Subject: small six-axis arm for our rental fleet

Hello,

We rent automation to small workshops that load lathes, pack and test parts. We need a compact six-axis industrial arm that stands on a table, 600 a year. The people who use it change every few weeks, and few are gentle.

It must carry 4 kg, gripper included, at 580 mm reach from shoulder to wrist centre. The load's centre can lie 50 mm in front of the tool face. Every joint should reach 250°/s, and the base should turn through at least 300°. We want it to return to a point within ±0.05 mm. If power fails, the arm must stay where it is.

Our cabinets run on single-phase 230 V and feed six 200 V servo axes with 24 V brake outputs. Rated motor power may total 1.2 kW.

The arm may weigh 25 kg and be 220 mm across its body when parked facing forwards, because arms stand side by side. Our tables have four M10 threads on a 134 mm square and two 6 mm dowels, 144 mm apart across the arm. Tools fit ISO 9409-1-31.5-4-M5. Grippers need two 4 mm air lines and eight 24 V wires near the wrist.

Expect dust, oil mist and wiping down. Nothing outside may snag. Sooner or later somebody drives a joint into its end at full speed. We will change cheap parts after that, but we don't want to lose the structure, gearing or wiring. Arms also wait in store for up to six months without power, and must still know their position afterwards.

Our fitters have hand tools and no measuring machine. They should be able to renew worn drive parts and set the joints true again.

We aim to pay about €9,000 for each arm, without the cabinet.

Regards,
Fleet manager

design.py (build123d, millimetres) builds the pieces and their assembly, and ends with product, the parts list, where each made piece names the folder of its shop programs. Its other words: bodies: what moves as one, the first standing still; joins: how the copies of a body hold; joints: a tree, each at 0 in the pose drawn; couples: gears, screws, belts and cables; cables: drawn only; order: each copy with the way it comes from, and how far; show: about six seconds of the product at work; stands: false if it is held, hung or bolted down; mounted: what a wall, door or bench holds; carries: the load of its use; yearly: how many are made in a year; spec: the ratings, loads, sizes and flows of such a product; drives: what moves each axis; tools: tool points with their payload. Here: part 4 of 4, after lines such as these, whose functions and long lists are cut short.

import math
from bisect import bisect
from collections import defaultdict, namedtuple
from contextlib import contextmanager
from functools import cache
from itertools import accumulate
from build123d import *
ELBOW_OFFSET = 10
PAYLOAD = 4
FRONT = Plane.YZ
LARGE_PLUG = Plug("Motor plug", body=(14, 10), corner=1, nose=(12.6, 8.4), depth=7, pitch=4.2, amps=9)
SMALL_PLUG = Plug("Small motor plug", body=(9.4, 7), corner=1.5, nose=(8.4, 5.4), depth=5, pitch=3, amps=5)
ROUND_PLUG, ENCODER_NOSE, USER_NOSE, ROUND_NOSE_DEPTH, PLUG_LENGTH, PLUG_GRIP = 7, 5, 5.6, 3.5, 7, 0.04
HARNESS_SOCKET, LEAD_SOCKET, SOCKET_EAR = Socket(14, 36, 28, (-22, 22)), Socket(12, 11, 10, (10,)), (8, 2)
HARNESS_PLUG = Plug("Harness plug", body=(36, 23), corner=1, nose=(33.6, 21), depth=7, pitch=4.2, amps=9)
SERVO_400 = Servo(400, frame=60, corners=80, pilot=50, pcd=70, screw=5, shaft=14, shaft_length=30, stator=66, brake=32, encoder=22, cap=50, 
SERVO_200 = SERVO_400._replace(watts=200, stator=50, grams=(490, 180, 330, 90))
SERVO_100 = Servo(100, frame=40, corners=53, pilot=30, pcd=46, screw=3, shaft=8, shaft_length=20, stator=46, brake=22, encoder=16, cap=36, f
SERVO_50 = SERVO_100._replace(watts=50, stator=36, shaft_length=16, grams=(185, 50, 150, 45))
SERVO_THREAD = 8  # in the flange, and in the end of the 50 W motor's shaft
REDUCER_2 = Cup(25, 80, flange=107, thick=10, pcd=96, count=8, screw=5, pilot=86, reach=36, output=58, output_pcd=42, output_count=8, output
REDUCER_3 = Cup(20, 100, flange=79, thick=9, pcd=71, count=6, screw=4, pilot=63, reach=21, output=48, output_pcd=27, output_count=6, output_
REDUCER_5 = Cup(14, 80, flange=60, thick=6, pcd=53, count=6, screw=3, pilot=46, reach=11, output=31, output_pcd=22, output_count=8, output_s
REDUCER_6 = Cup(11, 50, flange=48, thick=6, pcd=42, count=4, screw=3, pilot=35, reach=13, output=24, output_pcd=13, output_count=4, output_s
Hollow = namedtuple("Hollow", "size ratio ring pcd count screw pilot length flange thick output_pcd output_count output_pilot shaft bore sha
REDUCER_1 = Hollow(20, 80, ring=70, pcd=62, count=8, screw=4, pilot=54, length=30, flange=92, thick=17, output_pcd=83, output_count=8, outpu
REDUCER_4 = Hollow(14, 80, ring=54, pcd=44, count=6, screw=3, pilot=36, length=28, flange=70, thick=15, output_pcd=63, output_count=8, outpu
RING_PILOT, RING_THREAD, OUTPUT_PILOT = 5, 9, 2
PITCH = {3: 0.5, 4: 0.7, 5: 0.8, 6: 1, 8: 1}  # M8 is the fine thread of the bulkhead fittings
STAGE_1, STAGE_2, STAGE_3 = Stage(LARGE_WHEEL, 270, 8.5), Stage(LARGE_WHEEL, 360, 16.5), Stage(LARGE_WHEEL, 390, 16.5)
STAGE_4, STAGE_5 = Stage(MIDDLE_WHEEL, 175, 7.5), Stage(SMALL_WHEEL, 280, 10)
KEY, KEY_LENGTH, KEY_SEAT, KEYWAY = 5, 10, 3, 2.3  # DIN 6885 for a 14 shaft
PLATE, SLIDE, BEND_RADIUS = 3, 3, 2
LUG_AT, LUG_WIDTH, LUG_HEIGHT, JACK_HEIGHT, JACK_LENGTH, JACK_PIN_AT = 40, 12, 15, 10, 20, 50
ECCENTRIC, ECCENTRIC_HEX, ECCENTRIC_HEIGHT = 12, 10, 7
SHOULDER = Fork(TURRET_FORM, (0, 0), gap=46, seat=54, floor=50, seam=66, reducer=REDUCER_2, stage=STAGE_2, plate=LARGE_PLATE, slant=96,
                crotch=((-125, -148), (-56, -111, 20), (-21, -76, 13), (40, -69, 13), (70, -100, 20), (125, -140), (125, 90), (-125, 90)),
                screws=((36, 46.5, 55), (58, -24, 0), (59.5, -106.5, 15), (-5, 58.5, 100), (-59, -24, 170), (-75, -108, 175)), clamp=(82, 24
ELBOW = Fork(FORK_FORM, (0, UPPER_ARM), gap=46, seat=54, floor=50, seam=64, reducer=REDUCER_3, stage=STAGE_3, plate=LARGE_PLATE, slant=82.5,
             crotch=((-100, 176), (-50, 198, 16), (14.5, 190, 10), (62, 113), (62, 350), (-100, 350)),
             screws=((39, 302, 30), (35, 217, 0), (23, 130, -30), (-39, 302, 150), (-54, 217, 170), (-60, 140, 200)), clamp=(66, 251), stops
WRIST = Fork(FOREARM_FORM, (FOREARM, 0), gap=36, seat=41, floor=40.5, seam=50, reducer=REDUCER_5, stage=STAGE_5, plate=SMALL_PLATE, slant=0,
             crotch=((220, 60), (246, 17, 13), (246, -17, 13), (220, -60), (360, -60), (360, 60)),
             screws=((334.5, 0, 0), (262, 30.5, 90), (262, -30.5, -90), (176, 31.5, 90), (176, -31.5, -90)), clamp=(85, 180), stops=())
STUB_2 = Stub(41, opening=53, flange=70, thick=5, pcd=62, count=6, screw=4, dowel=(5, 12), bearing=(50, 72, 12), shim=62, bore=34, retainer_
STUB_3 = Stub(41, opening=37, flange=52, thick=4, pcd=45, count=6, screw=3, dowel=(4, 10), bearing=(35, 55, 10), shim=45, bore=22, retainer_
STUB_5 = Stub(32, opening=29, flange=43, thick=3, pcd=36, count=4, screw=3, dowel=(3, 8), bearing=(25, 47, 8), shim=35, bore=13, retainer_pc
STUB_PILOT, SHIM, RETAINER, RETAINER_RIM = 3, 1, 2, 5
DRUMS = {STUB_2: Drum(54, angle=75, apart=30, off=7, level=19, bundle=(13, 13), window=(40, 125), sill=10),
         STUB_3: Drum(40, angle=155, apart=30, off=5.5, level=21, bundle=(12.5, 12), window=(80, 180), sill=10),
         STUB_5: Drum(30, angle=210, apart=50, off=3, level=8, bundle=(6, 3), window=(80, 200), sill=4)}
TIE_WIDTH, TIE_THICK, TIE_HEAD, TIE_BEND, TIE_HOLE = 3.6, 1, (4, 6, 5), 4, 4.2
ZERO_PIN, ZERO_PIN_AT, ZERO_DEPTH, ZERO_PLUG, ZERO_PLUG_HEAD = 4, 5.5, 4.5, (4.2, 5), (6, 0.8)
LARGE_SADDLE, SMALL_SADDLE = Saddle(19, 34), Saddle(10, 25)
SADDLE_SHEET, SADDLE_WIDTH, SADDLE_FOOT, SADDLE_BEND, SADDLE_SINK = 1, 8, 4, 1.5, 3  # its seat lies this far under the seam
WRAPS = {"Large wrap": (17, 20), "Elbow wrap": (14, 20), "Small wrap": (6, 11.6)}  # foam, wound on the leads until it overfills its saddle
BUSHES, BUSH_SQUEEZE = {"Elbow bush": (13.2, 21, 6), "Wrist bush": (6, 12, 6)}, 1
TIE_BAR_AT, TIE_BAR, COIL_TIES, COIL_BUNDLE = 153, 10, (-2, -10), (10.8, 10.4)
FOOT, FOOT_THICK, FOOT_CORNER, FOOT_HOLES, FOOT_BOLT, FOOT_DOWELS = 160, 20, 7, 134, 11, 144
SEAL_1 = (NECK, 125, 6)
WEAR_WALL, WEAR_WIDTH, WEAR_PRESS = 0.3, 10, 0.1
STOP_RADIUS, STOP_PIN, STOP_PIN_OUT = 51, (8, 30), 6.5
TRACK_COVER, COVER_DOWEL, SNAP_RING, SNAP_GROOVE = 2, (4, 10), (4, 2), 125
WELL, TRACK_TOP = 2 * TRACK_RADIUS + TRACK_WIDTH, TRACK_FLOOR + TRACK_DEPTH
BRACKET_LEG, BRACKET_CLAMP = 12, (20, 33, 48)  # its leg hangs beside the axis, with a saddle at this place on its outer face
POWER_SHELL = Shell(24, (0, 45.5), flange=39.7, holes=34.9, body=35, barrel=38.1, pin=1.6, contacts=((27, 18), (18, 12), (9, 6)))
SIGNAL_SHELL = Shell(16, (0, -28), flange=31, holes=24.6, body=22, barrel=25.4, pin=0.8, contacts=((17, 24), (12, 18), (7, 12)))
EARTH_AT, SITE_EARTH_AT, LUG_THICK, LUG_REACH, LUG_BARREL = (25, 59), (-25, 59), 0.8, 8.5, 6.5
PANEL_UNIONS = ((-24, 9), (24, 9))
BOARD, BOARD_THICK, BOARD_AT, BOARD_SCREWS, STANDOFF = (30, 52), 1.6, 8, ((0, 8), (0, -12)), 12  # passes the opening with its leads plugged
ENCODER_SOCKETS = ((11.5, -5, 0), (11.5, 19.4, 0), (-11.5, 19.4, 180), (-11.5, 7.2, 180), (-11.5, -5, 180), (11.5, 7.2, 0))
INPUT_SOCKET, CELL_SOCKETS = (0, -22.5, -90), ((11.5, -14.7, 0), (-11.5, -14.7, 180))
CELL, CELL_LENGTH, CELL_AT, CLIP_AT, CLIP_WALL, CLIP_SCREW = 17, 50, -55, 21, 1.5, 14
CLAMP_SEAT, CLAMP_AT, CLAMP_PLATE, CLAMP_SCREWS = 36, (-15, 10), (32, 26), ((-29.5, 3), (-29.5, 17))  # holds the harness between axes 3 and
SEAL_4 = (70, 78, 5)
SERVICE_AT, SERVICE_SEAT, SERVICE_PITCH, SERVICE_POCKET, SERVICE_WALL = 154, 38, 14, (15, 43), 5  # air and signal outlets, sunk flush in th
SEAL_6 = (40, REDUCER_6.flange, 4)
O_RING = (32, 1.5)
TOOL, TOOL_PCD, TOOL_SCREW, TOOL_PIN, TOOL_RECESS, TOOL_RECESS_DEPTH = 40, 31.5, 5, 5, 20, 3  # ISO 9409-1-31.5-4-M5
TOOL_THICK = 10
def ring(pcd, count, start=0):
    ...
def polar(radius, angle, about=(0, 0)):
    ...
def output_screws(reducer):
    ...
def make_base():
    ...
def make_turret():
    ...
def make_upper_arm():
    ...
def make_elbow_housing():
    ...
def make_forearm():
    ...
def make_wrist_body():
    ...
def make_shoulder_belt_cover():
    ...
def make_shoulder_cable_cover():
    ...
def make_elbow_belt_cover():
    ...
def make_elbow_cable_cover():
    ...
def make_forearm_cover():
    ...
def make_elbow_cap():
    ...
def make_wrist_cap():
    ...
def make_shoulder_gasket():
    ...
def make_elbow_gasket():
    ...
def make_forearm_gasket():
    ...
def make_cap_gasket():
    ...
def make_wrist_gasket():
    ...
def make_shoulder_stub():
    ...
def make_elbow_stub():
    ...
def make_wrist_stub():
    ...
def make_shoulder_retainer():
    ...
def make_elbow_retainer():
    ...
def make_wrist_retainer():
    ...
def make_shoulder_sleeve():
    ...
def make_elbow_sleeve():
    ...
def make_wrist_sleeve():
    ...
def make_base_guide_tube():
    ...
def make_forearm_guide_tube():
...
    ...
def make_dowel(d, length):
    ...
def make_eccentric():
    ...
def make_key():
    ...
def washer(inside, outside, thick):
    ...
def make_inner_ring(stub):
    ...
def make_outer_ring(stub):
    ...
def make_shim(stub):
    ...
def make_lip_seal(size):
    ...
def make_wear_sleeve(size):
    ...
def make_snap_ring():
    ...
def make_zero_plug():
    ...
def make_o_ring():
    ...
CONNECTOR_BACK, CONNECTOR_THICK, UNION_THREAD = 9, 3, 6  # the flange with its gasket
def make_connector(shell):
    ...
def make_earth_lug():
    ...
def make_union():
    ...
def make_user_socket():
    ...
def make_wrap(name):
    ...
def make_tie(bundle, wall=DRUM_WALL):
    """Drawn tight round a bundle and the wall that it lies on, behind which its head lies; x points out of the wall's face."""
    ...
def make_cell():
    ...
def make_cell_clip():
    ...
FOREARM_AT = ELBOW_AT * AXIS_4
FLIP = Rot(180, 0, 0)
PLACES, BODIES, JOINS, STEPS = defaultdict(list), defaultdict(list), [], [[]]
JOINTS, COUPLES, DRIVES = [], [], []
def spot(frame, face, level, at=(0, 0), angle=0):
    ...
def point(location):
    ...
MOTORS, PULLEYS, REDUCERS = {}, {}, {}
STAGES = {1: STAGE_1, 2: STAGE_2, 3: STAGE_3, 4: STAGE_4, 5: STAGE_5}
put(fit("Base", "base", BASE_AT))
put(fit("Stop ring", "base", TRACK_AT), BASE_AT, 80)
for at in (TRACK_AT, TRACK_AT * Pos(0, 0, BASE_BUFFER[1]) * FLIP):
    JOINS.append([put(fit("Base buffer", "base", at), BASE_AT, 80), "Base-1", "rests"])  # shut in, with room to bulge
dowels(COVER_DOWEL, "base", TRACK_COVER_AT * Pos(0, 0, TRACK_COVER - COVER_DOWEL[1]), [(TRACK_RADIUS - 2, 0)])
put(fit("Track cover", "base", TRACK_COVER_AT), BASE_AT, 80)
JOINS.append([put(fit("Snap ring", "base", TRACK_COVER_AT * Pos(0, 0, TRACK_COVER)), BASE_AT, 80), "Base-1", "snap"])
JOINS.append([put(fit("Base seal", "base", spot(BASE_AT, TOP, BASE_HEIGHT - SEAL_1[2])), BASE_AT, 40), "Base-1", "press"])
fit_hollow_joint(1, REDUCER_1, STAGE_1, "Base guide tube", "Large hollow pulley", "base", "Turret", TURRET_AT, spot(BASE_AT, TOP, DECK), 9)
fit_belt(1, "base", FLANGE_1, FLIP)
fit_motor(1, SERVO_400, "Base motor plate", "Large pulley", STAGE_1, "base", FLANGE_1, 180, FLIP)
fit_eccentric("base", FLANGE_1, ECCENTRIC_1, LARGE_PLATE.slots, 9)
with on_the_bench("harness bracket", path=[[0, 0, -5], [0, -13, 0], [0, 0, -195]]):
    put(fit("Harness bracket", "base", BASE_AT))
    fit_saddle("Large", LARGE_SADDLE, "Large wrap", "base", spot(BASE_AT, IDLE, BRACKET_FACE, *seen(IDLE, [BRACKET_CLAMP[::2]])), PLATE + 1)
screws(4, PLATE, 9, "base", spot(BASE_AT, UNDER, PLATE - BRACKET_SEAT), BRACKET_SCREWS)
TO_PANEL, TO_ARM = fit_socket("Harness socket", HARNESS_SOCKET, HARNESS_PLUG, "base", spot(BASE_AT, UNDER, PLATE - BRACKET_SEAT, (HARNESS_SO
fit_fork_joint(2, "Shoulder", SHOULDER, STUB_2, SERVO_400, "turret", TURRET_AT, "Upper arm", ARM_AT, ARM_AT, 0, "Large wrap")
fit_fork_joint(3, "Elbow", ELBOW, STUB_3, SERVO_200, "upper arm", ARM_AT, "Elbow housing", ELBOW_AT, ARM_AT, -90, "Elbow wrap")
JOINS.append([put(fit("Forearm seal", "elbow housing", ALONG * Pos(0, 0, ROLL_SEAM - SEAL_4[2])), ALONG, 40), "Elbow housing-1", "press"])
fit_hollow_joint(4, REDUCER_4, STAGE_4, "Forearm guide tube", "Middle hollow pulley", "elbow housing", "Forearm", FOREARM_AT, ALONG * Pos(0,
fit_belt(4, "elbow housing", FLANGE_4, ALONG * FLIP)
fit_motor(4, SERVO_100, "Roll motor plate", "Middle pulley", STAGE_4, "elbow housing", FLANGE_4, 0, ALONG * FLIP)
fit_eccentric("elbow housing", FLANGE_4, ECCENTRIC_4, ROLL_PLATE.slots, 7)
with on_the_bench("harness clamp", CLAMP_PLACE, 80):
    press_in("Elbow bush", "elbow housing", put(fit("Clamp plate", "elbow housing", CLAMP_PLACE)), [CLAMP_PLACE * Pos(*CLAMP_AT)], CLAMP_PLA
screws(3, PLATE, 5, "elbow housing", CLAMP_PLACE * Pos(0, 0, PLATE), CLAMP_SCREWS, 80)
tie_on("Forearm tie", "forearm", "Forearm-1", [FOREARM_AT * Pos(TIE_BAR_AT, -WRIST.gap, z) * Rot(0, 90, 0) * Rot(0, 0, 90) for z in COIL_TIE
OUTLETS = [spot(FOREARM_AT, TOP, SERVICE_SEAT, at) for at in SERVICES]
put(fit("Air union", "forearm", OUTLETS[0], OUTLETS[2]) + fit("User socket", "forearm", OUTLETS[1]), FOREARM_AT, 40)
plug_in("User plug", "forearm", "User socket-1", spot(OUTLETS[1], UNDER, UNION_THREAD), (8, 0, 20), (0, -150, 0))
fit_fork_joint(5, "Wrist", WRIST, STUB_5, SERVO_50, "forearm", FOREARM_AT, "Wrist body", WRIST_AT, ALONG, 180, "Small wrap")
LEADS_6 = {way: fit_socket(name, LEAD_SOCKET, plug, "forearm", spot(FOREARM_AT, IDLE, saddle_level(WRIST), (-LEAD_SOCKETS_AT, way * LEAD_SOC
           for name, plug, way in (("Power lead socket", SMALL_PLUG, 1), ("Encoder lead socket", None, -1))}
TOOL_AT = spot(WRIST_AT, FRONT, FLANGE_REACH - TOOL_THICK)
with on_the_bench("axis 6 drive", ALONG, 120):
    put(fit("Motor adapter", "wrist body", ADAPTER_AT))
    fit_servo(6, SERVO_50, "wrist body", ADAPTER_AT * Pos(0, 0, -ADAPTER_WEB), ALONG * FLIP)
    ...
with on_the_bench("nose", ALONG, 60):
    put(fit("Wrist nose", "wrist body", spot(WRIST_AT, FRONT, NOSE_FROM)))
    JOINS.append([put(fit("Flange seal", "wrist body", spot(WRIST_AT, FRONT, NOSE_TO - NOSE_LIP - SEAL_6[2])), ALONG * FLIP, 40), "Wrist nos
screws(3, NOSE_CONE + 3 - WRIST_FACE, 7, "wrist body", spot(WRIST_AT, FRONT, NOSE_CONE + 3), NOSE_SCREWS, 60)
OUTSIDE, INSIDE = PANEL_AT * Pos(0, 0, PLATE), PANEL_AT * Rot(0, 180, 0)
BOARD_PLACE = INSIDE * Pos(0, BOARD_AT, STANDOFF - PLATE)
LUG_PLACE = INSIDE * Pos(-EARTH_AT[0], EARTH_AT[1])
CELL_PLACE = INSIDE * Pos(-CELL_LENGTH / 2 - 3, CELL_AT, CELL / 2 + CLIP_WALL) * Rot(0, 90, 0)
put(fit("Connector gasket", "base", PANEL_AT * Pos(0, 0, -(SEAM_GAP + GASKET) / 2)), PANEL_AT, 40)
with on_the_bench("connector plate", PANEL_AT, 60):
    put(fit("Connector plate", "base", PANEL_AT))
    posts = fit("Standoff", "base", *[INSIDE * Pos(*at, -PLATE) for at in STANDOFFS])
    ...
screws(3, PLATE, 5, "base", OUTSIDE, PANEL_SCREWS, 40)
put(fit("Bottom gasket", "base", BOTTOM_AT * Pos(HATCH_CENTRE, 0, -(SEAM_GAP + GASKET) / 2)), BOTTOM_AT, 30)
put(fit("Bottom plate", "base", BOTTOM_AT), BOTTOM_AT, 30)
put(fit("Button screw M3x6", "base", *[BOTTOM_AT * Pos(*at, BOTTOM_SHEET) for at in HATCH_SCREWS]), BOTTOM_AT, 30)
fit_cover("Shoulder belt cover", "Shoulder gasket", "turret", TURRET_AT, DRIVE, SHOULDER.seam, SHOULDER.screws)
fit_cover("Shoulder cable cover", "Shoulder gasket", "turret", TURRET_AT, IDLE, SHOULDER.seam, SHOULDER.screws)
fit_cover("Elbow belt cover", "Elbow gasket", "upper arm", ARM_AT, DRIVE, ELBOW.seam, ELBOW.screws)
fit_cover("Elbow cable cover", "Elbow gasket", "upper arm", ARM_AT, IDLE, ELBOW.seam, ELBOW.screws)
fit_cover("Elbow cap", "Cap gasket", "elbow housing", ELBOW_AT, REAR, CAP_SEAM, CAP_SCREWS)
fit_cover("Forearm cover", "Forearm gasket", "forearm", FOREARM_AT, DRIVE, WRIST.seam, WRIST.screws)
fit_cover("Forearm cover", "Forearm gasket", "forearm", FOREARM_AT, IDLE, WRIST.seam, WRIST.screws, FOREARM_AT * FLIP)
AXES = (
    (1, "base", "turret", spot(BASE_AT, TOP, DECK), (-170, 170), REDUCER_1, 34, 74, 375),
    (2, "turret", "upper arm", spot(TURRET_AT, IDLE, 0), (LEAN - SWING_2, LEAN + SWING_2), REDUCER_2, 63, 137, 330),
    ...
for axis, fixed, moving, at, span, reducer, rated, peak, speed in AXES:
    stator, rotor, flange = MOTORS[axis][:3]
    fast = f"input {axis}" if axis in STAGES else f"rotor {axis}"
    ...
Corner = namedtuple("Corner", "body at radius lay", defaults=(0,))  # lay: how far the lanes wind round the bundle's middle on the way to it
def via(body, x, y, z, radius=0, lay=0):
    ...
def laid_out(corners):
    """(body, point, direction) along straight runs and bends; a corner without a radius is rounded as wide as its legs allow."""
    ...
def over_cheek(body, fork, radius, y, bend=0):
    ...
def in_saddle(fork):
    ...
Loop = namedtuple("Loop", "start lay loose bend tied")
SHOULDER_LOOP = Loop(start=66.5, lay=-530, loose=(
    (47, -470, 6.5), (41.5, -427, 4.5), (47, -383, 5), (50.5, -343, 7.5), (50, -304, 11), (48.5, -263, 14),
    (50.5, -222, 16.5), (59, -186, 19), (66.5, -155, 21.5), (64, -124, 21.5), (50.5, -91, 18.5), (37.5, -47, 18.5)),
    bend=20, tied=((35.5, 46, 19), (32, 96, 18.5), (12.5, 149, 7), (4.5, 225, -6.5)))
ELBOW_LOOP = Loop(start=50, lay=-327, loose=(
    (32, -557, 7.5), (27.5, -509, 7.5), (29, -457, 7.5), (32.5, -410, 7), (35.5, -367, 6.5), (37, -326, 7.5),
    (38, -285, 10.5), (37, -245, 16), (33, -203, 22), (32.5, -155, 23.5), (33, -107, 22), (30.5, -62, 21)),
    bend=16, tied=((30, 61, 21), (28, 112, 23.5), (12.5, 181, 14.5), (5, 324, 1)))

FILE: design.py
WRIST_LOOP = Loop(start=78, lay=0, loose=(
    (46, -562, 7), (35.5, -527, 5), (25, -476, 4.5), (25, -416, 5), (27.5, -358, 5.5), (30, -307, 4.5),
    (34, -263, 5), (40, -227, 9.5), (41, -192, 10), (32, -156, 7.5), (25.5, -121, 7.5), (20.5, -77, 7.5)),
    bend=10.6, tied=((26, 94, 8), (15, 152, 10.5), (4, 216, 4), (1, 324, -4)))


def service_loop(loop, joint, fork, stub, fixed, moving):
    drum = DRUMS[stub]
    about = lambda radius, angle, height: (PLACES[f"{joint} retainer"][0] * Pos(*polar(radius, drum.angle + angle), height)).position
    on_drum = (drum.d / 2 + drum.off) / math.cos(math.radians(drum.apart / 2))
    return [over_cheek(fixed, fork, loop.start, in_saddle(fork)),
            *[Corner(fixed, about(*at), 0, loop.lay / len(loop.loose)) for at in loop.loose],
            *[Corner(moving, about(on_drum, side * drum.apart / 2, drum.level), 0) for side in (-1, 1)],
            *[Corner(moving, about(*at), loop.bend) for at in loop.tied]]


# The bundle's middle: up the tube of axis 1; at shoulder and elbow under a saddle, round a service loop and through the stub;
# rearward through the elbow housing's clamp, round a loop, and straight along the tube of axis 4.
CLAMP_Y, CLAMP_Z = -CLAMP_AT[0] - 0.9, CLAMP_AT[1] + 0.6  # the leads of motor 4 fill the other side of the bush
BUNDLE = [via("base", 0, 0, 120), via("turret", 0, 0, -150.8, 17.5), via("turret", -40, 0, -139.7, 19), over_cheek("turret", SHOULDER, 136, in_saddle(SHOULDER), 19)]
PAST_SHOULDER_SADDLE = len(BUNDLE)  # leads leave the bundle at these corners
BUNDLE += [*service_loop(SHOULDER_LOOP, "Shoulder", SHOULDER, STUB_2, "turret", "upper arm"),
           via("upper arm", 0, 14, 0, 19), via("upper arm", -39, 16, 106, 19), over_cheek("upper arm", ELBOW, 133, in_saddle(ELBOW), 19)]
PAST_ELBOW_SADDLE = len(BUNDLE)
BUNDLE += [*service_loop(ELBOW_LOOP, "Elbow", ELBOW, STUB_3, "upper arm", "elbow housing"),
           via("elbow housing", 0, CLAMP_Y + 3, 0, 16), via("elbow housing", -24, CLAMP_Y, CLAMP_Z, 16)]
PAST_CLAMP = len(BUNDLE)
BUNDLE += [via("elbow housing", -60, CLAMP_Y, CLAMP_Z, 16), via("elbow housing", -60, -18, CLAMP_Z, 16), via("elbow housing", -38, -18, CLAMP_Z, 16),
           via("elbow housing", -8, 0, ELBOW_OFFSET, 20)]
# The coil of axis 4: the radius of its corners, where it begins, and its rise and lay from one corner to the next. It ends down the tie bar.
COIL, COIL_FROM, COIL_RISE, COIL_LAY, ON_TIE_BAR = 37, 131, 2, -26, (TIE_BAR_AT, COIL_BUNDLE[0] / 2 - WRIST.gap)
BUNDLE += [via("forearm", 98, 0, 0, 20), via("forearm", 121, 21, -20, 20),
           *[via("forearm", COIL_FROM + k * COIL_RISE, *polar(COIL, 30 + 60 * k), 28 if 0 < k < 6 else 20, COIL_LAY * (k > 0)) for k in range(7)],
           via("forearm", 143, -9, 26, 20), via("forearm", *ON_TIE_BAR, 21, 20), via("forearm", *ON_TIE_BAR, COIL_TIES[1])]
END = len(BUNDLE) - 1
# The slack loop of axis 1: from under the tube down round the front of the base, and back into the saddle on the bracket's leg.
BASE_BEND, BASE_LAY, ON_LEG = 28, 26, (BRACKET_FACE + LARGE_SADDLE.inside / 2, BRACKET_CLAMP[2])
BASE_LOOP = [BUNDLE[0], via("base", 0, 0, 105, BASE_BEND),
             *[via("base", *at, BASE_BEND, BASE_LAY) for at in ((-16, -15, 67), (-19, -43, 36), (16, -55, 25), (51, -28, 27), (54, 10, 47))],
             via("base", 45, *ON_LEG, BASE_BEND), via("base", BRACKET_CLAMP[0], *ON_LEG)]
# The two leads of motor 6: from the saddle round the wrist's loop, through the stub and back toward the motor's plugs.
WRIST_LEADS = [over_cheek("forearm", WRIST, WRIST.clamp[0] + 5, in_saddle(WRIST), 9.5), *service_loop(WRIST_LOOP, "Wrist", WRIST, STUB_5, "forearm", "wrist body"),
               via("wrist body", 0, 24.3, 0, 9.2), via("wrist body", -20, 24.3, 0)]


def in_lane(middle, aside, last=None):
    """The corners of a lane beside a bundle's middle, as far as its corner number last; the lane keeps its distance through each bend."""
    corners = [middle[0]._replace(at=middle[0].at + aside)]
    for before, corner, after in zip(middle, middle[1:][:last], middle[2:] + [None]):
        if not after:
            return [*corners, corner._replace(at=corner.at + aside)]
        a, b = (corner.at - before.at).normalized(), (after.at - corner.at).normalized()
        aside = aside.rotate(Axis((0, 0, 0), a), corner.lay)
        inward, slide = aside.dot((b - a * a.dot(b)).normalized()), aside.dot(b) / (1 + a.dot(b))
        corners.append(Corner(corner.body, corner.at + aside - a * slide, corner.radius and corner.radius - inward))
        aside -= (a + b) * slide
    return corners


def in_bundle(lane, run, radius, last):
    """A lead joins its lane, which is a radius and an angle in the tube of axis 1, run behind the base's saddle."""
    aside = Vector(*polar(*lane), 0)
    return [*leaving(in_lane(BASE_LOOP, aside), -run, radius)[:0:-1], *in_lane(BUNDLE, aside, last)]


def out_of(body, face, lead, radius):
    """A cable's end on a face, and its first corner straight out of it."""
    return [Corner(body, face.position, 0), Corner(body, (face * Pos(0, 0, lead)).position, radius)]


def into_motor(axis, socket, lead, radius):
    _, _, flange, body, servo = MOTORS[axis]
    return out_of(body, spot(flange, FRONT, servo.flat + PLUG_LENGTH, socket(servo)), lead, radius)[::-1]


def from_panel(at, depth, lead, radius):
    return out_of("base", INSIDE * Pos(-at[0], at[1], depth - PLATE), lead, radius)


def from_connector(shell, aside, lead, radius):
    return from_panel([u + v for u, v in zip(shell.at, aside)], CONNECTOR_BACK, lead, radius)


def from_board(socket, lead, radius):
    return out_of("base", spot(BOARD_PLACE * Pos(*socket[:2], BOARD_THICK + 2) * Rot(0, 0, socket[2]), FRONT, 2.5), lead, radius)


BESIDE_MOTOR_1, BEFORE_MOTOR_1 = 43.5, -26  # outside the ways to its plate's screws
FAN_LEVEL, BESIDE_PLUG = 100, 25  # a lead that crosses the base turns back as far past its middle as it runs over this level; how far aside a lead turns in to the plug


def beside_motor_1(start, y, level):
    """From the connector plate along one side of motor 1."""
    radius, x, side = start[-1].radius, start[-1].at.X, math.copysign(BESIDE_MOTOR_1, y)
    drop = [via("base", x, y, level, radius), via("base", -78, side, level, radius)] if y != side else []
    return [*start, *drop, via("base", BEFORE_MOTOR_1, side, level, radius)]


def past_motor_1(start, y, level, lane, run, last):
    """The same, and into a lane of the bundle; from the far side a lead crosses over the slack loop."""
    radius = start[-1].radius
    across = [via("base", BEFORE_MOTOR_1, level - FAN_LEVEL, level, radius)] if y < 0 else []
    return [*beside_motor_1(start, y, level), *across, *in_bundle(lane, run, radius, last)]


def to_harness_plug(start, y, level, row):
    """Beside motor 1, outside the bracket's leg, and round into a row of the harness's plug."""
    radius, side = start[-1].radius, math.copysign(1, y)
    plug = out_of("base", TO_PANEL * Pos(-8 * side, row), radius + 0.3, radius)
    return [*beside_motor_1(start, y, level), plug[1]._replace(at=plug[1].at + (0, side * BESIDE_PLUG, 0)), *plug[::-1]]


def from_harness_socket(at, radius, lane, run, last):
    """From a place on the back of the harness's socket down into a lane of the bundle."""
    return [*out_of("base", TO_ARM * Pos(*at), radius + 0.3, radius), *in_bundle(lane, run, radius, last)]


def leaving(corners, run, radius):
    """Leaves the bundle run short of the last of these corners."""
    *kept, last = corners
    return [*kept, Corner(last.body, last.at - (last.at - kept[-1].at).normalized() * run, radius)]


def to_motor_3(corners, socket):
    """Level from the last of these corners, short of the elbow's saddle, and down to the plug."""
    bend, y = corners[-1].radius, corners[-1].at.Y
    plug = into_motor(3, socket, bend + 0.5, bend)
    return [*corners, plug[0]._replace(at=Vector(plug[0].at.X, y, plug[0].at.Z)), *plug]


def past_ties(corners, run, radius, at):
    """Leaves the bundle run below the coil's last tie, and crosses the forearm's floor to a corner."""
    return [*leaving(corners, -run, radius), via("forearm", *at, radius)]


def to_lead_socket(way):
    return out_of("forearm", LEADS_6[way][0], 16, 12)[::-1]


def to_motor_6(way, socket):
    """From a lead socket under the saddle, round the service loop and through the stub."""
    lane = in_lane(WRIST_LEADS, FOREARM_AT.z_axis.direction * (1.5 * way))
    return [*out_of("forearm", LEADS_6[way][1], 3, 9.5), *lane[:-1], *into_motor(6, socket, 9.3, 9.2)]


def to_outlet(number, radius, plug=0):
    return out_of("forearm", OUTLETS[number] * FLIP * Pos(0, 0, UNION_THREAD + plug), SERVICE_SEAT - UNION_THREAD - plug - 8, radius)[::-1]


POWER, EARTH, ENCODER, AIR, SIGNAL = "#d9731f rubber", "#a9c22f rubber", "#3f8f4f rubber", "#3f74c8 plastic", "#74787f rubber"
HARNESS = {
    "power 1": (4, POWER, [*from_connector(POWER_SHELL, (3, -8), 15.4, 12.2), via("base", -98.6, -10, 44, 40), *into_motor(1, power_socket, 13.7, 12.1)]),
    "power 2, base": (4, POWER, to_harness_plug(from_connector(POWER_SHELL, (-12, 2), 12.4, 12.2), 39, 83, -7)),
    "power 3, base": (4, POWER, to_harness_plug(from_connector(POWER_SHELL, (12, 2), 12.4, 12.2), -39, 83, -7)),
    "power 4, base": (3, POWER, to_harness_plug(from_connector(POWER_SHELL, (-8, -2), 15.6, 9.5), 37, 77, 0)),
    "power 5, base": (3, POWER, to_harness_plug(from_connector(POWER_SHELL, (8, -2), 15.6, 9.5), -37, 75, 0)),
    "power 6, base": (3, POWER, to_harness_plug(from_connector(POWER_SHELL, (-3, -8), 15.6, 9.5), 35, 71, 7)),
    "power 2": (4, POWER, [*leaving(from_harness_socket((8, -8), 12.2, (6.3, 90), 18, PAST_SHOULDER_SADDLE), 1.5, 12.2), *into_motor(2, power_socket, 18, 12.2)]),
    "power 3": (4, POWER, to_motor_3(leaving(from_harness_socket((-4, 8), 12.2, (6.4, 218), 30, PAST_ELBOW_SADDLE), 50, 12.2), power_socket)),
    "power 4": (3, POWER, [*leaving(from_harness_socket((12, -4), 9.5, (5.9, 36), 15, PAST_CLAMP), 11, 9.5), *into_motor(4, power_socket, 10, 9.5)]),
    "power 5": (3, POWER, [*past_ties(from_harness_socket((0, 8), 9.5, (3.5, 297), 38, END), 15, 9.5, (167, -12, -25)), *into_motor(5, power_socket, 16, 12)]),
    "power 6": (3, POWER, [*past_ties(from_harness_socket((4, 8), 9.5, (3.5, 117), 16, END), 18, 9.5, (161, -2, -14)), *to_lead_socket(1)]),
    "power 6, wrist": (3, POWER, to_motor_6(1, power_socket)),
    "encoder 1": (3, ENCODER, [*from_board(ENCODER_SOCKETS[0], 12.5, 9.5), via("base", -98, 16, 56, 20), *into_motor(1, encoder_socket, 10, 9.5)]),
    "encoder 2": (3, ENCODER, [*leaving(past_motor_1(from_board(ENCODER_SOCKETS[1], 29.5, 9.5), 44, 54, (5.9, 144), 39, PAST_SHOULDER_SADDLE), 4.5, 9.5), *into_motor(2, encoder_socket, 18, 9.5)]),
    "encoder 3": (3, ENCODER, to_motor_3(leaving(past_motor_1(from_board(ENCODER_SOCKETS[2], 29.5, 9.5), -BESIDE_MOTOR_1, 114, (5.7, 270), 33, PAST_ELBOW_SADDLE - 1), -14, 9.5), encoder_socket)),
    "encoder 4": (3, ENCODER, [*leaving(past_motor_1(from_board(ENCODER_SOCKETS[3], 29.5, 9.5), -BESIDE_MOTOR_1, 111, (5.9, 324), 43, PAST_CLAMP), 8, 9.5), *into_motor(4, encoder_socket, 8, 9.5)]),
    "encoder 5": (3, ENCODER, [*past_ties(past_motor_1(from_board(ENCODER_SOCKETS[4], 29.5, 9.5), -BESIDE_MOTOR_1, 108, (3.5, 243), 27, END), 17, 9.5, (173, -11, -17)), *into_motor(5, encoder_socket, 16, 12)]),
    "encoder 6": (3, ENCODER, [*past_ties(past_motor_1(from_board(ENCODER_SOCKETS[5], 24, 9.5), 37, 63, (3.5, 63), 30, END), 15, 9.5, (163, 25, -12)), *to_lead_socket(-1)]),
    "encoder 6, wrist": (3, ENCODER, to_motor_6(-1, encoder_socket)),
    "air 1": (4, AIR, [*past_ties(past_motor_1(from_panel(PANEL_UNIONS[0], UNION_THREAD, 14.5, 12.2), 42, 67, (3.5, 180), 17, END), 18, 12.2, (159, 28, -18)), *to_outlet(2, 15)]),
    "air 2": (4, AIR, [*past_ties(past_motor_1([*from_panel(PANEL_UNIONS[1], UNION_THREAD, 14.5, 12.2), via("base", -107, -19, 48, 12.2)], 33, 48, (3.5, 0), 33, END), 22, 12.2, (149, -5, -24)), *to_outlet(0, 15)]),
    "user lines, base": (3, SIGNAL, to_harness_plug(from_connector(SIGNAL_SHELL, (6, 0), 11.5, 9.5), -36, 68, 7)),
    "user lines": (3, SIGNAL, [*past_ties(from_harness_socket((-4, -4), 9.5, (0, 0), 20, END), 14, 9.5, (153, -1, -29)), *to_outlet(1, 15, PLUG_LENGTH)]),
    "encoder lines": (3, SIGNAL, [*from_connector(SIGNAL_SHELL, (0, -9), 9.2, 9.1), via("base", -104.8, 0, 66.5, 10), *from_board(INPUT_SOCKET, 2.5, 10)[::-1]]),
    "earth": (2.5, EARTH, [*from_connector(POWER_SHELL, (8, 9), 8.3, 7.6), *out_of("base", LUG_PLACE * Pos(0, -LUG_REACH, LUG_BARREL), 7.8, 7.6)[::-1]]),
    "cell lead": (2, "#b02a22 rubber", [*out_of("base", CELL_PLACE * Pos(0, 0, CELL_LENGTH), 6.4, 6.2), *from_board(CELL_SOCKETS[0], 14, 6.2)[::-1]])}
CABLES = [{"d": d, "finish": finish, "through": [[body, [round(v, 2) for v in at], [round(v, 4) for v in way]] for body, at, way in laid_out(corners)]}
          for d, finish, corners in HARNESS.values()]

# ---------------------------------------------------------------- the list of pieces
WHITE, GREY = "#f1f1f4 paint", "#8f93a3 paint"
MADE = {  # the castings are heat treated to T6 before they are machined, which their steps leave out
    ("aluminium A356", GREY): ["Base"],
    ("aluminium A356", WHITE): ["Turret", "Upper arm", "Elbow housing", "Forearm", "Wrist body"],
    ("ABS", "#f1f1f4 plastic"): ["Shoulder belt cover", "Shoulder cable cover", "Elbow belt cover", "Elbow cable cover", "Forearm cover", "Elbow cap", "Wrist cap"],
    ("foam", "#d8d8dc rubber"): ["Shoulder gasket", "Elbow gasket", "Forearm gasket", "Cap gasket", "Wrist gasket", "Bottom gasket", "Connector gasket"],
    ("aluminium 6061-T6", "black anodised"): ["Wrist nose", "Motor adapter"],
    ("aluminium 6061-T6", "aluminium"): ["Large pulley", "Large hollow pulley", "Middle pulley", "Middle hollow pulley", "Small pulley"],
    ("steel C45", "blackened steel"): ["Shoulder stub", "Elbow stub", "Wrist stub", "Stop post"],
    ("stainless steel 303", "stainless steel"): ["Tool flange"],
    ("phenolic laminate", "#8a5a2b plastic"): ["Base guide tube", "Forearm guide tube"],
    ("acetal (POM)", "white plastic"): ["Shoulder sleeve", "Elbow sleeve", "Wrist sleeve"],
    ("TPU", "#d9822b plastic"): ["Stop buffer", "Base buffer"],
    ("TPU", "#ededf0 plastic"): ["Long bumper", "Short bumper"],
    ("steel DC01", "zinc steel"): ["Base motor plate", "Large motor plate", "Small motor plate", "Roll motor plate", "Large saddle", "Small saddle", "Harness bracket", "Clamp plate", "Bottom plate",
                                   "Track cover", "Wrist loop guard"],
    ("aluminium 6061-T6", "silver anodised"): ["Shoulder retainer", "Elbow retainer", "Wrist retainer"],
    ("structural steel S355", "zinc steel"): ["Wrist stop finger", "Stop ring"],
    ("mild steel S235", "zinc steel"): ["Connector plate"],
    ("FR4", "green"): ["Encoder board"]}
PIECES = {name: {"folder": name.lower().replace(" ", "_"), "material": material, "finish": finish} for (material, finish), names in MADE.items() for name in names}


def bought(piece, name, material, finish, grams, **more):
    PIECES[piece] = {"bought": name, "material": material, "finish": finish, "grams": grams, **more}


def threads(m, points, start, end, male=False):
    return [{"male": male, "d": m, "pitch": PITCH[m], "from": [*p, start], "to": [*p, end]} for p in points]


for servo in (SERVO_400, SERVO_200, SERVO_100, SERVO_50):
    unit = f"AC servo motor {servo.watts} W 200 V, {servo.frame} frame, 3000 rpm rated and 5000 at most, with tapped flange, shaft seal, 24 V holding brake and 17-bit absolute encoder"
    name, grams = f"Servo {servo.watts} W", servo.grams
    bought(f"{name} stator", unit, "steel", "#26282c paint", grams[0], threads=threads(servo.screw, ring(servo.pcd, 4, 45), 0, -SERVO_THREAD))
    bought(f"{name} rotor", unit, "steel", "steel", grams[1], threads=threads(3, [(0, 0)], servo.shaft_length, servo.shaft_length - SERVO_THREAD) if servo is SERVO_50 else [])
    bought(f"{name} brake", unit, "steel", "#5c6068 paint", grams[2])
    bought(f"{name} encoder", unit, "PBT-GF30", "#a82820 plastic", grams[3])
for axis, _, _, _, _, r, *_ in AXES:
    hollow = isinstance(r, Hollow)
    kind = "hollow shaft" if hollow else "ultra-flat cup type" if axis in (3, 5) else "cup type"
    unit = f"strain wave reducer size {r.size}, {r.ratio}:1, {kind}, sealed, with crossed roller output bearing{' and input shaft in two ball bearings' * (axis in STAGES)}"
    bought(f"Circular spline {axis}", unit, "steel", "steel", r.grams[0], threads=threads(r.screw, ring(r.pcd, r.count, 180 / r.count), 0, RING_THREAD) if hollow else [])
    bought(f"Flexspline {axis}", unit, "steel", "blackened steel", r.grams[1], threads=[] if hollow else threads(r.output_screw, output_screws(r), -r.reach, r.hub - r.reach - 0.5))
    bought(f"Wave generator {axis}", unit, "steel", "steel", r.grams[2])
for axis, stage in STAGES.items():
    bought(f"Belt {axis}", f"timing belt HTD {stage.belt}-5M-{stage.wheel.face - 1}, glass cord", "rubber", "black rubber", round(stage.belt * stage.wheel.face / 280))
for joint, stub, number, grams in (("Shoulder", STUB_2, 6910, (50, 82)), ("Elbow", STUB_3, 6907, (28, 46)), ("Wrist", STUB_5, 16005, (22, 37))):
    unit = f"ball bearing {number}-2RS, {' x '.join(map(str, stub.bearing))}"
    bought(f"{joint} bearing inner ring", unit, "steel", "steel", grams[0])
    bought(f"{joint} bearing outer ring", unit, "steel", "steel", grams[1])
    bought(f"{joint} shim", f"shim ring DIN 988 {stub.bearing[0]} x {stub.shim} x {SHIM}", "steel", "steel", stub.bearing[0] // 7)
for piece, size in (("Base seal", SEAL_1), ("Forearm seal", SEAL_4), ("Flange seal", SEAL_6)):
    bought(piece, f"rotary lip seal {' x '.join(map(str, size))} NBR", "rubber NBR", "black rubber", size[0] // 7)
bought("Key", f"parallel key DIN 6885 A {KEY}x{KEY}x{KEY_LENGTH}", "steel", "steel", 2)
for piece, size in (("Base wear sleeve", SEAL_1), ("Forearm wear sleeve", SEAL_4)):
    bought(piece, f"shaft wear sleeve {size[0]} x {WEAR_WIDTH}, wall {WEAR_WALL}, hard and plunge ground, greased", "stainless steel", "stainless steel", size[0] // 14)
bought("Stop pin", f"hardened pin ISO 8734 {STOP_PIN[0]} m6 x {STOP_PIN[1]}", "steel", "steel", 12)
bought("Snap ring", f"flat snap ring for a bore of {WELL}, {SNAP_RING[0]} x {SNAP_RING[1]}", "spring steel", "blackened steel", 23, flexible=True)
bought("Zero plug", f"rubber blanking plug for a {ZERO_PIN} mm hole", "rubber NBR", "black rubber", 0.1)
bought("Eccentric bush", f"eccentric adjusting bush for M4, {ECCENTRIC} across, throw {SLIDE / 2}, hexagon {ECCENTRIC_HEX}", "steel", "zinc steel", 4)
for plug in (LARGE_PLUG, SMALL_PLUG):
    bought(plug.name, f"keyed and latched power plug, 2 x 3 shrouded poles at {plug.pitch} pitch, 600 V {plug.amps} A", "PBT-GF30", "white plastic", plug.amps // 2)
bought("Encoder plug", "keyed and latched round signal plug, 5 poles and the screen, 30 V 1 A", "PBT-GF30", "black plastic", 2)
bought("User plug", "keyed and latched round signal plug, 8 poles, 30 V 1.5 A", "PBT-GF30", "black plastic", 2)
bought("Harness plug", f"keyed and latched rectangular plug, 5 x 8 shrouded poles at {HARNESS_PLUG.pitch} pitch, 600 V {HARNESS_PLUG.amps} A", "PBT-GF30", "white plastic", 18)
bought("Harness socket", f"in-line socket with mounting ears, 5 x 8 poles at {HARNESS_PLUG.pitch} pitch, 600 V {HARNESS_PLUG.amps} A", "PBT-GF30", "white plastic", 22)
bought("Power lead socket", f"in-line socket with mounting ear, 2 x 3 poles at {SMALL_PLUG.pitch} pitch, 600 V {SMALL_PLUG.amps} A", "PBT-GF30", "white plastic", 3)
bought("Encoder lead socket", "in-line socket with mounting ear, 5 poles and the screen, 30 V 1 A", "PBT-GF30", "black plastic", 3)
for piece, shell, contacts, grams in (("Power connector", POWER_SHELL, "37 poles of size 16, 600 V 13 A", 60), ("Signal connector", SIGNAL_SHELL, "55 poles of size 22D, 400 V 5 A, shielded", 30)):
    bought(piece, f"circular bayonet connector with tapped flange, shell {shell.size}, {contacts}", "aluminium", "nickel", grams, threads=threads(3, shell_screws(shell), 0, CONNECTOR_THICK))
bought("Air union", "push-in bulkhead union M8x1 for 4 mm tube", "brass", "nickel", 4, threads=threads(8, [(0, 0)], 0, -UNION_THREAD, True))
bought("User socket", "M8 panel feed-through socket, 8 poles, 30 V 1.5 A", "brass", "nickel", 5, threads=threads(8, [(0, 0)], 0, -UNION_THREAD, True))

bought("Backup cell", "primary cell ER17505 3.6 V 3.4 Ah with lead and plug", "steel", "#5a3c96 plastic", 26)
bought("Earth lug", "crimp ring terminal M4, angled, with toothed face", "copper", "tin", 1)
for piece, size in BUSHES.items():
    bought(piece, f"slit rubber cable bush {' x '.join(map(str, size))}", "rubber NBR", "black rubber", size[1] // 10)
for piece, size in WRAPS.items():
    bought(piece, f"foam harness tape, {SADDLE_WIDTH} wide, wound from {size[0]} to {size[1]}", "foam", "black rubber", 1)
for piece in ("Shoulder tie", "Elbow tie", "Forearm tie", "Wrist tie"):
    bought(piece, f"cable tie {TIE_WIDTH} x 100, heat-stabilised, toothed on its outside", "PA6", "black plastic", 0.4)
bought("Cell clip", f"P-clip for {CELL} mm, M3", "PA6", "white plastic", 1)
STANDARD = {"Screw": "ISO4762", "Set screw": "ISO4026", "Button screw": "ISO7380", "Dowel": "ISO2338"}
PIECES |= {name: {"bought": f"{STANDARD[kind]} {size}"} for name in PLACES for kind, _, size in [name.rpartition(" ")] if kind in STANDARD}
PIECES |= {"Cover screw": {"bought": "ISO4762 M3x10", "finish": "zinc steel"}, "Jack bolt": {"bought": f"ISO4017 M4x{JACK_LENGTH}"}, "Lock nut": {"bought": "ISO4032 M4"},
           "Standoff": {"bought": f"STANDOFF M3x{STANDOFF}"}, "O-ring": {"bought": f"ORING {O_RING[0]}x{O_RING[1]}"}}

product = {
    "name": "Six-axis industrial arm, 4 kg, 580 mm",
    "yearly": 600,
    "pieces": PIECES,
    "bodies": dict(BODIES),
    "joins": JOINS,
    "joints": JOINTS,
    "couples": COUPLES,
    "drives": DRIVES,
    "tools": [{"on": "Tool flange-1", "at": point(TOOL_AT * Pos(0, 0, TOOL_THICK)), "payload_kg": PAYLOAD}],
    "cables": CABLES,
    "order": STEPS[0],
    "carries": [{"on": ["Tool flange-1"], "newtons": 10 * PAYLOAD}],
    "stands": False,
    "mounted": ["Base-1"],
    "show": [
        {"move": {"axis 1": -55, "axis 2": 55, "axis 3": -15, "axis 5": -40}, "seconds": 1.3},
        {"move": {"axis 2": 15, "axis 3": 10, "axis 5": -75, "axis 6": 180}, "seconds": 0.9},
        {"move": {"axis 1": 120, "axis 4": 170, "axis 5": 70}, "seconds": 1.4},
        {"move": {"axis 2": 70, "axis 3": 5, "axis 5": 35, "axis 6": -180}, "seconds": 1},
        {"move": {f"axis {axis}": 0 for axis in range(1, 7)}, "seconds": 1.5}],
    "spec": {"grams": 21000,
             "volts": 230, "watts": 1200,
             "mates": [["Tool flange-1", f"PCD {TOOL_PCD}"], ["Base-1", f"holes {FOOT_HOLES}"]]}}


def copies(name, piece):
    return [at * piece for at in PLACES[name]]


if __name__ == "__main__":
    assembly = Compound(children=[
        PLACES["Base"][0] * make_base(),  # Base-1
        PLACES["Turret"][0] * make_turret(),  # Turret-1
        PLACES["Upper arm"][0] * make_upper_arm(),  # Upper arm-1
        PLACES["Elbow housing"][0] * make_elbow_housing(),  # Elbow housing-1
        PLACES["Forearm"][0] * make_forearm(),  # Forearm-1
        PLACES["Wrist body"][0] * make_wrist_body(),  # Wrist body-1
        PLACES["Shoulder belt cover"][0] * make_shoulder_belt_cover(),  # Shoulder belt cover-1
        PLACES["Shoulder cable cover"][0] * make_shoulder_cable_cover(),  # Shoulder cable cover-1
        PLACES["Elbow belt cover"][0] * make_elbow_belt_cover(),  # Elbow belt cover-1
        PLACES["Elbow cable cover"][0] * make_elbow_cable_cover(),  # Elbow cable cover-1
        *copies("Forearm cover", make_forearm_cover()),  # Forearm cover
        PLACES["Elbow cap"][0] * make_elbow_cap(),  # Elbow cap-1
        PLACES["Wrist cap"][0] * make_wrist_cap(),  # Wrist cap-1
        *copies("Shoulder gasket", make_shoulder_gasket()),  # Shoulder gasket
        *copies("Elbow gasket", make_elbow_gasket()),  # Elbow gasket
        *copies("Forearm gasket", make_forearm_gasket()),  # Forearm gasket
        PLACES["Cap gasket"][0] * make_cap_gasket(),  # Cap gasket-1
        PLACES["Wrist gasket"][0] * make_wrist_gasket(),  # Wrist gasket-1
        PLACES["Bottom gasket"][0] * make_bottom_gasket(),  # Bottom gasket-1
        PLACES["Connector gasket"][0] * make_connector_gasket(),  # Connector gasket-1
        PLACES["Wrist nose"][0] * make_wrist_nose(),  # Wrist nose-1
        PLACES["Motor adapter"][0] * make_motor_adapter(),  # Motor adapter-1
        *copies("Large pulley", make_large_pulley()),  # Large pulley
        PLACES["Large hollow pulley"][0] * make_large_hollow_pulley(),  # Large hollow pulley-1
        PLACES["Middle pulley"][0] * make_middle_pulley(),  # Middle pulley-1
        PLACES["Middle hollow pulley"][0] * make_middle_hollow_pulley(),  # Middle hollow pulley-1
        *copies("Small pulley", make_small_pulley()),  # Small pulley
        PLACES["Shoulder stub"][0] * make_shoulder_stub(),  # Shoulder stub-1
        PLACES["Elbow stub"][0] * make_elbow_stub(),  # Elbow stub-1
        PLACES["Wrist stub"][0] * make_wrist_stub(),  # Wrist stub-1
        *copies("Stop post", make_stop_post()),  # Stop post
        PLACES["Tool flange"][0] * make_tool_flange(),  # Tool flange-1
        PLACES["Base guide tube"][0] * make_base_guide_tube(),  # Base guide tube-1
        PLACES["Forearm guide tube"][0] * make_forearm_guide_tube(),  # Forearm guide tube-1
        PLACES["Shoulder sleeve"][0] * make_shoulder_sleeve(),  # Shoulder sleeve-1
        PLACES["Elbow sleeve"][0] * make_elbow_sleeve(),  # Elbow sleeve-1
        PLACES["Wrist sleeve"][0] * make_wrist_sleeve(),  # Wrist sleeve-1
        *copies("Stop buffer", make_stop_buffer()),  # Stop buffer
        *copies("Base buffer", make_base_buffer()),  # Base buffer
        *copies("Long bumper", make_long_bumper()),  # Long bumper
        PLACES["Short bumper"][0] * make_short_bumper(),  # Short bumper-1
        PLACES["Base motor plate"][0] * make_base_motor_plate(),  # Base motor plate-1
        *copies("Large motor plate", make_large_motor_plate()),  # Large motor plate
        PLACES["Small motor plate"][0] * make_small_motor_plate(),  # Small motor plate-1
        PLACES["Roll motor plate"][0] * make_roll_motor_plate(),  # Roll motor plate-1
        *copies("Large saddle", make_large_saddle()),  # Large saddle
        PLACES["Small saddle"][0] * make_small_saddle(),  # Small saddle-1
        PLACES["Harness bracket"][0] * make_harness_bracket(),  # Harness bracket-1
        PLACES["Clamp plate"][0] * make_clamp_plate(),  # Clamp plate-1
        PLACES["Bottom plate"][0] * make_bottom_plate(),  # Bottom plate-1
        PLACES["Shoulder retainer"][0] * make_shoulder_retainer(),  # Shoulder retainer-1
        PLACES["Elbow retainer"][0] * make_elbow_retainer(),  # Elbow retainer-1
        PLACES["Wrist retainer"][0] * make_wrist_retainer(),  # Wrist retainer-1
        PLACES["Track cover"][0] * make_track_cover(),  # Track cover-1
        PLACES["Wrist loop guard"][0] * make_wrist_loop_guard(),  # Wrist loop guard-1
        PLACES["Wrist stop finger"][0] * make_wrist_stop_finger(),  # Wrist stop finger-1
        PLACES["Stop ring"][0] * make_stop_ring(),  # Stop ring-1
        PLACES["Connector plate"][0] * make_connector_plate(),  # Connector plate-1
        PLACES["Encoder board"][0] * make_encoder_board(),  # Encoder board-1
        *copies("Servo 400 W stator", make_stator(SERVO_400)),  # Servo 400 W stator
        *copies("Servo 400 W rotor", make_rotor(SERVO_400)),  # Servo 400 W rotor
        *copies("Servo 400 W brake", make_brake(SERVO_400)),  # Servo 400 W brake
        *copies("Servo 400 W encoder", make_encoder(SERVO_400)),  # Servo 400 W encoder
        PLACES["Servo 200 W stator"][0] * make_stator(SERVO_200),  # Servo 200 W stator-1
        PLACES["Servo 200 W rotor"][0] * make_rotor(SERVO_200),  # Servo 200 W rotor-1
        PLACES["Servo 200 W brake"][0] * make_brake(SERVO_200),  # Servo 200 W brake-1
        PLACES["Servo 200 W encoder"][0] * make_encoder(SERVO_200),  # Servo 200 W encoder-1
        PLACES["Servo 100 W stator"][0] * make_stator(SERVO_100),  # Servo 100 W stator-1
        PLACES["Servo 100 W rotor"][0] * make_rotor(SERVO_100),  # Servo 100 W rotor-1
        PLACES["Servo 100 W brake"][0] * make_brake(SERVO_100),  # Servo 100 W brake-1
        PLACES["Servo 100 W encoder"][0] * make_encoder(SERVO_100),  # Servo 100 W encoder-1
        *copies("Servo 50 W stator", make_stator(SERVO_50)),  # Servo 50 W stator
        *copies("Servo 50 W rotor", make_rotor(SERVO_50)),  # Servo 50 W rotor
        *copies("Servo 50 W brake", make_brake(SERVO_50)),  # Servo 50 W brake
        *copies("Servo 50 W encoder", make_encoder(SERVO_50)),  # Servo 50 W encoder
        PLACES["Circular spline 1"][0] * make_hollow_circular_spline(REDUCER_1),  # Circular spline 1-1
        PLACES["Flexspline 1"][0] * make_hollow_flexspline(REDUCER_1),  # Flexspline 1-1
        PLACES["Wave generator 1"][0] * make_hollow_wave_generator(REDUCER_1),  # Wave generator 1-1
        PLACES["Circular spline 2"][0] * make_circular_spline(REDUCER_2),  # Circular spline 2-1
        PLACES["Flexspline 2"][0] * make_flexspline(REDUCER_2),  # Flexspline 2-1
        PLACES["Wave generator 2"][0] * make_wave_generator(REDUCER_2),  # Wave generator 2-1
        PLACES["Circular spline 3"][0] * make_circular_spline(REDUCER_3),  # Circular spline 3-1
        PLACES["Flexspline 3"][0] * make_flexspline(REDUCER_3),  # Flexspline 3-1
        PLACES["Wave generator 3"][0] * make_wave_generator(REDUCER_3),  # Wave generator 3-1
        PLACES["Circular spline 4"][0] * make_hollow_circular_spline(REDUCER_4),  # Circular spline 4-1
        PLACES["Flexspline 4"][0] * make_hollow_flexspline(REDUCER_4),  # Flexspline 4-1
        PLACES["Wave generator 4"][0] * make_hollow_wave_generator(REDUCER_4),  # Wave generator 4-1
        PLACES["Circular spline 5"][0] * make_circular_spline(REDUCER_5),  # Circular spline 5-1
        PLACES["Flexspline 5"][0] * make_flexspline(REDUCER_5),  # Flexspline 5-1
        PLACES["Wave generator 5"][0] * make_wave_generator(REDUCER_5),  # Wave generator 5-1
        PLACES["Circular spline 6"][0] * make_circular_spline(REDUCER_6),  # Circular spline 6-1
        PLACES["Flexspline 6"][0] * make_flexspline(REDUCER_6),  # Flexspline 6-1
        PLACES["Wave generator 6"][0] * make_wave_generator(REDUCER_6),  # Wave generator 6-1
        PLACES["Belt 1"][0] * make_belt(STAGE_1),  # Belt 1-1
        PLACES["Belt 2"][0] * make_belt(STAGE_2),  # Belt 2-1
        PLACES["Belt 3"][0] * make_belt(STAGE_3),  # Belt 3-1
        PLACES["Belt 4"][0] * make_belt(STAGE_4),  # Belt 4-1
        PLACES["Belt 5"][0] * make_belt(STAGE_5),  # Belt 5-1
        PLACES["Shoulder bearing inner ring"][0] * make_inner_ring(STUB_2),  # Shoulder bearing inner ring-1
        PLACES["Shoulder bearing outer ring"][0] * make_outer_ring(STUB_2),  # Shoulder bearing outer ring-1
        PLACES["Shoulder shim"][0] * make_shim(STUB_2),  # Shoulder shim-1
        PLACES["Elbow bearing inner ring"][0] * make_inner_ring(STUB_3),  # Elbow bearing inner ring-1
        PLACES["Elbow bearing outer ring"][0] * make_outer_ring(STUB_3),  # Elbow bearing outer ring-1
        PLACES["Elbow shim"][0] * make_shim(STUB_3),  # Elbow shim-1
        PLACES["Wrist bearing inner ring"][0] * make_inner_ring(STUB_5),  # Wrist bearing inner ring-1
        PLACES["Wrist bearing outer ring"][0] * make_outer_ring(STUB_5),  # Wrist bearing outer ring-1
        PLACES["Wrist shim"][0] * make_shim(STUB_5),  # Wrist shim-1
        PLACES["Base seal"][0] * make_lip_seal(SEAL_1),  # Base seal-1
        PLACES["Forearm seal"][0] * make_lip_seal(SEAL_4),  # Forearm seal-1
        PLACES["Flange seal"][0] * make_lip_seal(SEAL_6),  # Flange seal-1
        PLACES["Base wear sleeve"][0] * make_wear_sleeve(SEAL_1),  # Base wear sleeve-1
        PLACES["Forearm wear sleeve"][0] * make_wear_sleeve(SEAL_4),  # Forearm wear sleeve-1
        PLACES["Stop pin"][0] * make_dowel(*STOP_PIN),  # Stop pin-1
        PLACES["Snap ring"][0] * make_snap_ring(),  # Snap ring-1
        *copies("Zero plug", make_zero_plug()),  # Zero plug
        *copies("Eccentric bush", make_eccentric()),  # Eccentric bush
        *copies("Key", make_key()),  # Key
        *copies("Motor plug", make_power_plug(LARGE_PLUG)),  # Motor plug
        *copies("Small motor plug", make_power_plug(SMALL_PLUG)),  # Small motor plug
        *copies("Encoder plug", make_round_plug(ENCODER_NOSE)),  # Encoder plug
        PLACES["User plug"][0] * make_round_plug(USER_NOSE),  # User plug-1
        PLACES["Harness plug"][0] * make_power_plug(HARNESS_PLUG),  # Harness plug-1
        PLACES["Harness socket"][0] * make_socket(HARNESS_SOCKET, HARNESS_PLUG),  # Harness socket-1
        PLACES["Power lead socket"][0] * make_socket(LEAD_SOCKET, SMALL_PLUG),  # Power lead socket-1
        PLACES["Encoder lead socket"][0] * make_socket(LEAD_SOCKET, side=-1),  # Encoder lead socket-1
        PLACES["Power connector"][0] * make_connector(POWER_SHELL),  # Power connector-1
        PLACES["Signal connector"][0] * make_connector(SIGNAL_SHELL),  # Signal connector-1
        *copies("Air union", make_union()),  # Air union
        PLACES["User socket"][0] * make_user_socket(),  # User socket-1
        PLACES["Backup cell"][0] * make_cell(),  # Backup cell-1
        PLACES["Earth lug"][0] * make_earth_lug(),  # Earth lug-1
        PLACES["Elbow bush"][0] * washer(*BUSHES["Elbow bush"]),  # Elbow bush-1
        PLACES["Wrist bush"][0] * washer(*BUSHES["Wrist bush"]),  # Wrist bush-1
        *copies("Large wrap", make_wrap("Large wrap")),  # Large wrap
        PLACES["Elbow wrap"][0] * make_wrap("Elbow wrap"),  # Elbow wrap-1
        PLACES["Small wrap"][0] * make_wrap("Small wrap"),  # Small wrap-1
        *copies("Shoulder tie", make_tie(DRUMS[STUB_2].bundle)),  # Shoulder tie
        *copies("Elbow tie", make_tie(DRUMS[STUB_3].bundle)),  # Elbow tie
        *copies("Forearm tie", make_tie(COIL_BUNDLE, WRIST.seat - WRIST.gap)),  # Forearm tie
        *copies("Wrist tie", make_tie(DRUMS[STUB_5].bundle)),  # Wrist tie
        PLACES["Cell clip"][0] * make_cell_clip(),  # Cell clip-1
        *copies("Cover screw", make_screw(3, 10)),  # Cover screw
        *copies("Jack bolt", make_jack_bolt()),  # Jack bolt
        *copies("Lock nut", make_lock_nut()),  # Lock nut
        *copies("Standoff", washer(3, STANDOFF_HOLE, STANDOFF)),  # Standoff
        PLACES["O-ring"][0] * make_o_ring(),  # O-ring-1
        *copies("Dowel 3x8", make_dowel(3, 8)),  # Dowel 3x8
        *copies("Dowel 4x10", make_dowel(4, 10)),  # Dowel 4x10
        *copies("Dowel 5x12", make_dowel(5, 12)),  # Dowel 5x12
        PLACES["Dowel 6x20"][0] * make_dowel(6, 20),  # Dowel 6x20-1
        *copies("Dowel 6x24", make_dowel(6, 24)),  # Dowel 6x24
        PLACES["Set screw M3x3"][0] * make_set_screw(3, 3),  # Set screw M3x3-1
        *copies("Set screw M3x6", make_set_screw(3, 6)),  # Set screw M3x6
        PLACES["Set screw M4x5"][0] * make_set_screw(4, 5),  # Set screw M4x5-1
        *copies("Set screw M4x10", make_set_screw(4, 10)),  # Set screw M4x10
        *copies("Button screw M3x6", make_button_screw(3, 6)),  # Button screw M3x6
        *copies("Button screw M3x8", make_button_screw(3, 8)),  # Button screw M3x8
        *copies("Button screw M5x12", make_button_screw(5, 12)),  # Button screw M5x12
        *copies("Screw M3x5", make_screw(3, 5)),  # Screw M3x5
        *copies("Screw M3x6", make_screw(3, 6)),  # Screw M3x6
        *copies("Screw M3x8", make_screw(3, 8)),  # Screw M3x8
        *copies("Screw M3x10", make_screw(3, 10)),  # Screw M3x10
        *copies("Screw M3x12", make_screw(3, 12)),  # Screw M3x12
        *copies("Screw M3x14", make_screw(3, 14)),  # Screw M3x14
        *copies("Screw M3x20", make_screw(3, 20)),  # Screw M3x20
        *copies("Screw M4x8", make_screw(4, 8)),  # Screw M4x8
        *copies("Screw M4x10", make_screw(4, 10)),  # Screw M4x10
        *copies("Screw M4x12", make_screw(4, 12)),  # Screw M4x12
        *copies("Screw M4x14", make_screw(4, 14)),  # Screw M4x14
        *copies("Screw M4x16", make_screw(4, 16)),  # Screw M4x16
        *copies("Screw M4x25", make_screw(4, 25)),  # Screw M4x25
        *copies("Screw M5x10", make_screw(5, 10)),  # Screw M5x10
        *copies("Screw M5x14", make_screw(5, 14)),  # Screw M5x14
        *copies("Screw M5x18", make_screw(5, 18)),  # Screw M5x18
        *copies("Screw M6x20", make_screw(6, 20)),  # Screw M6x20
    ])
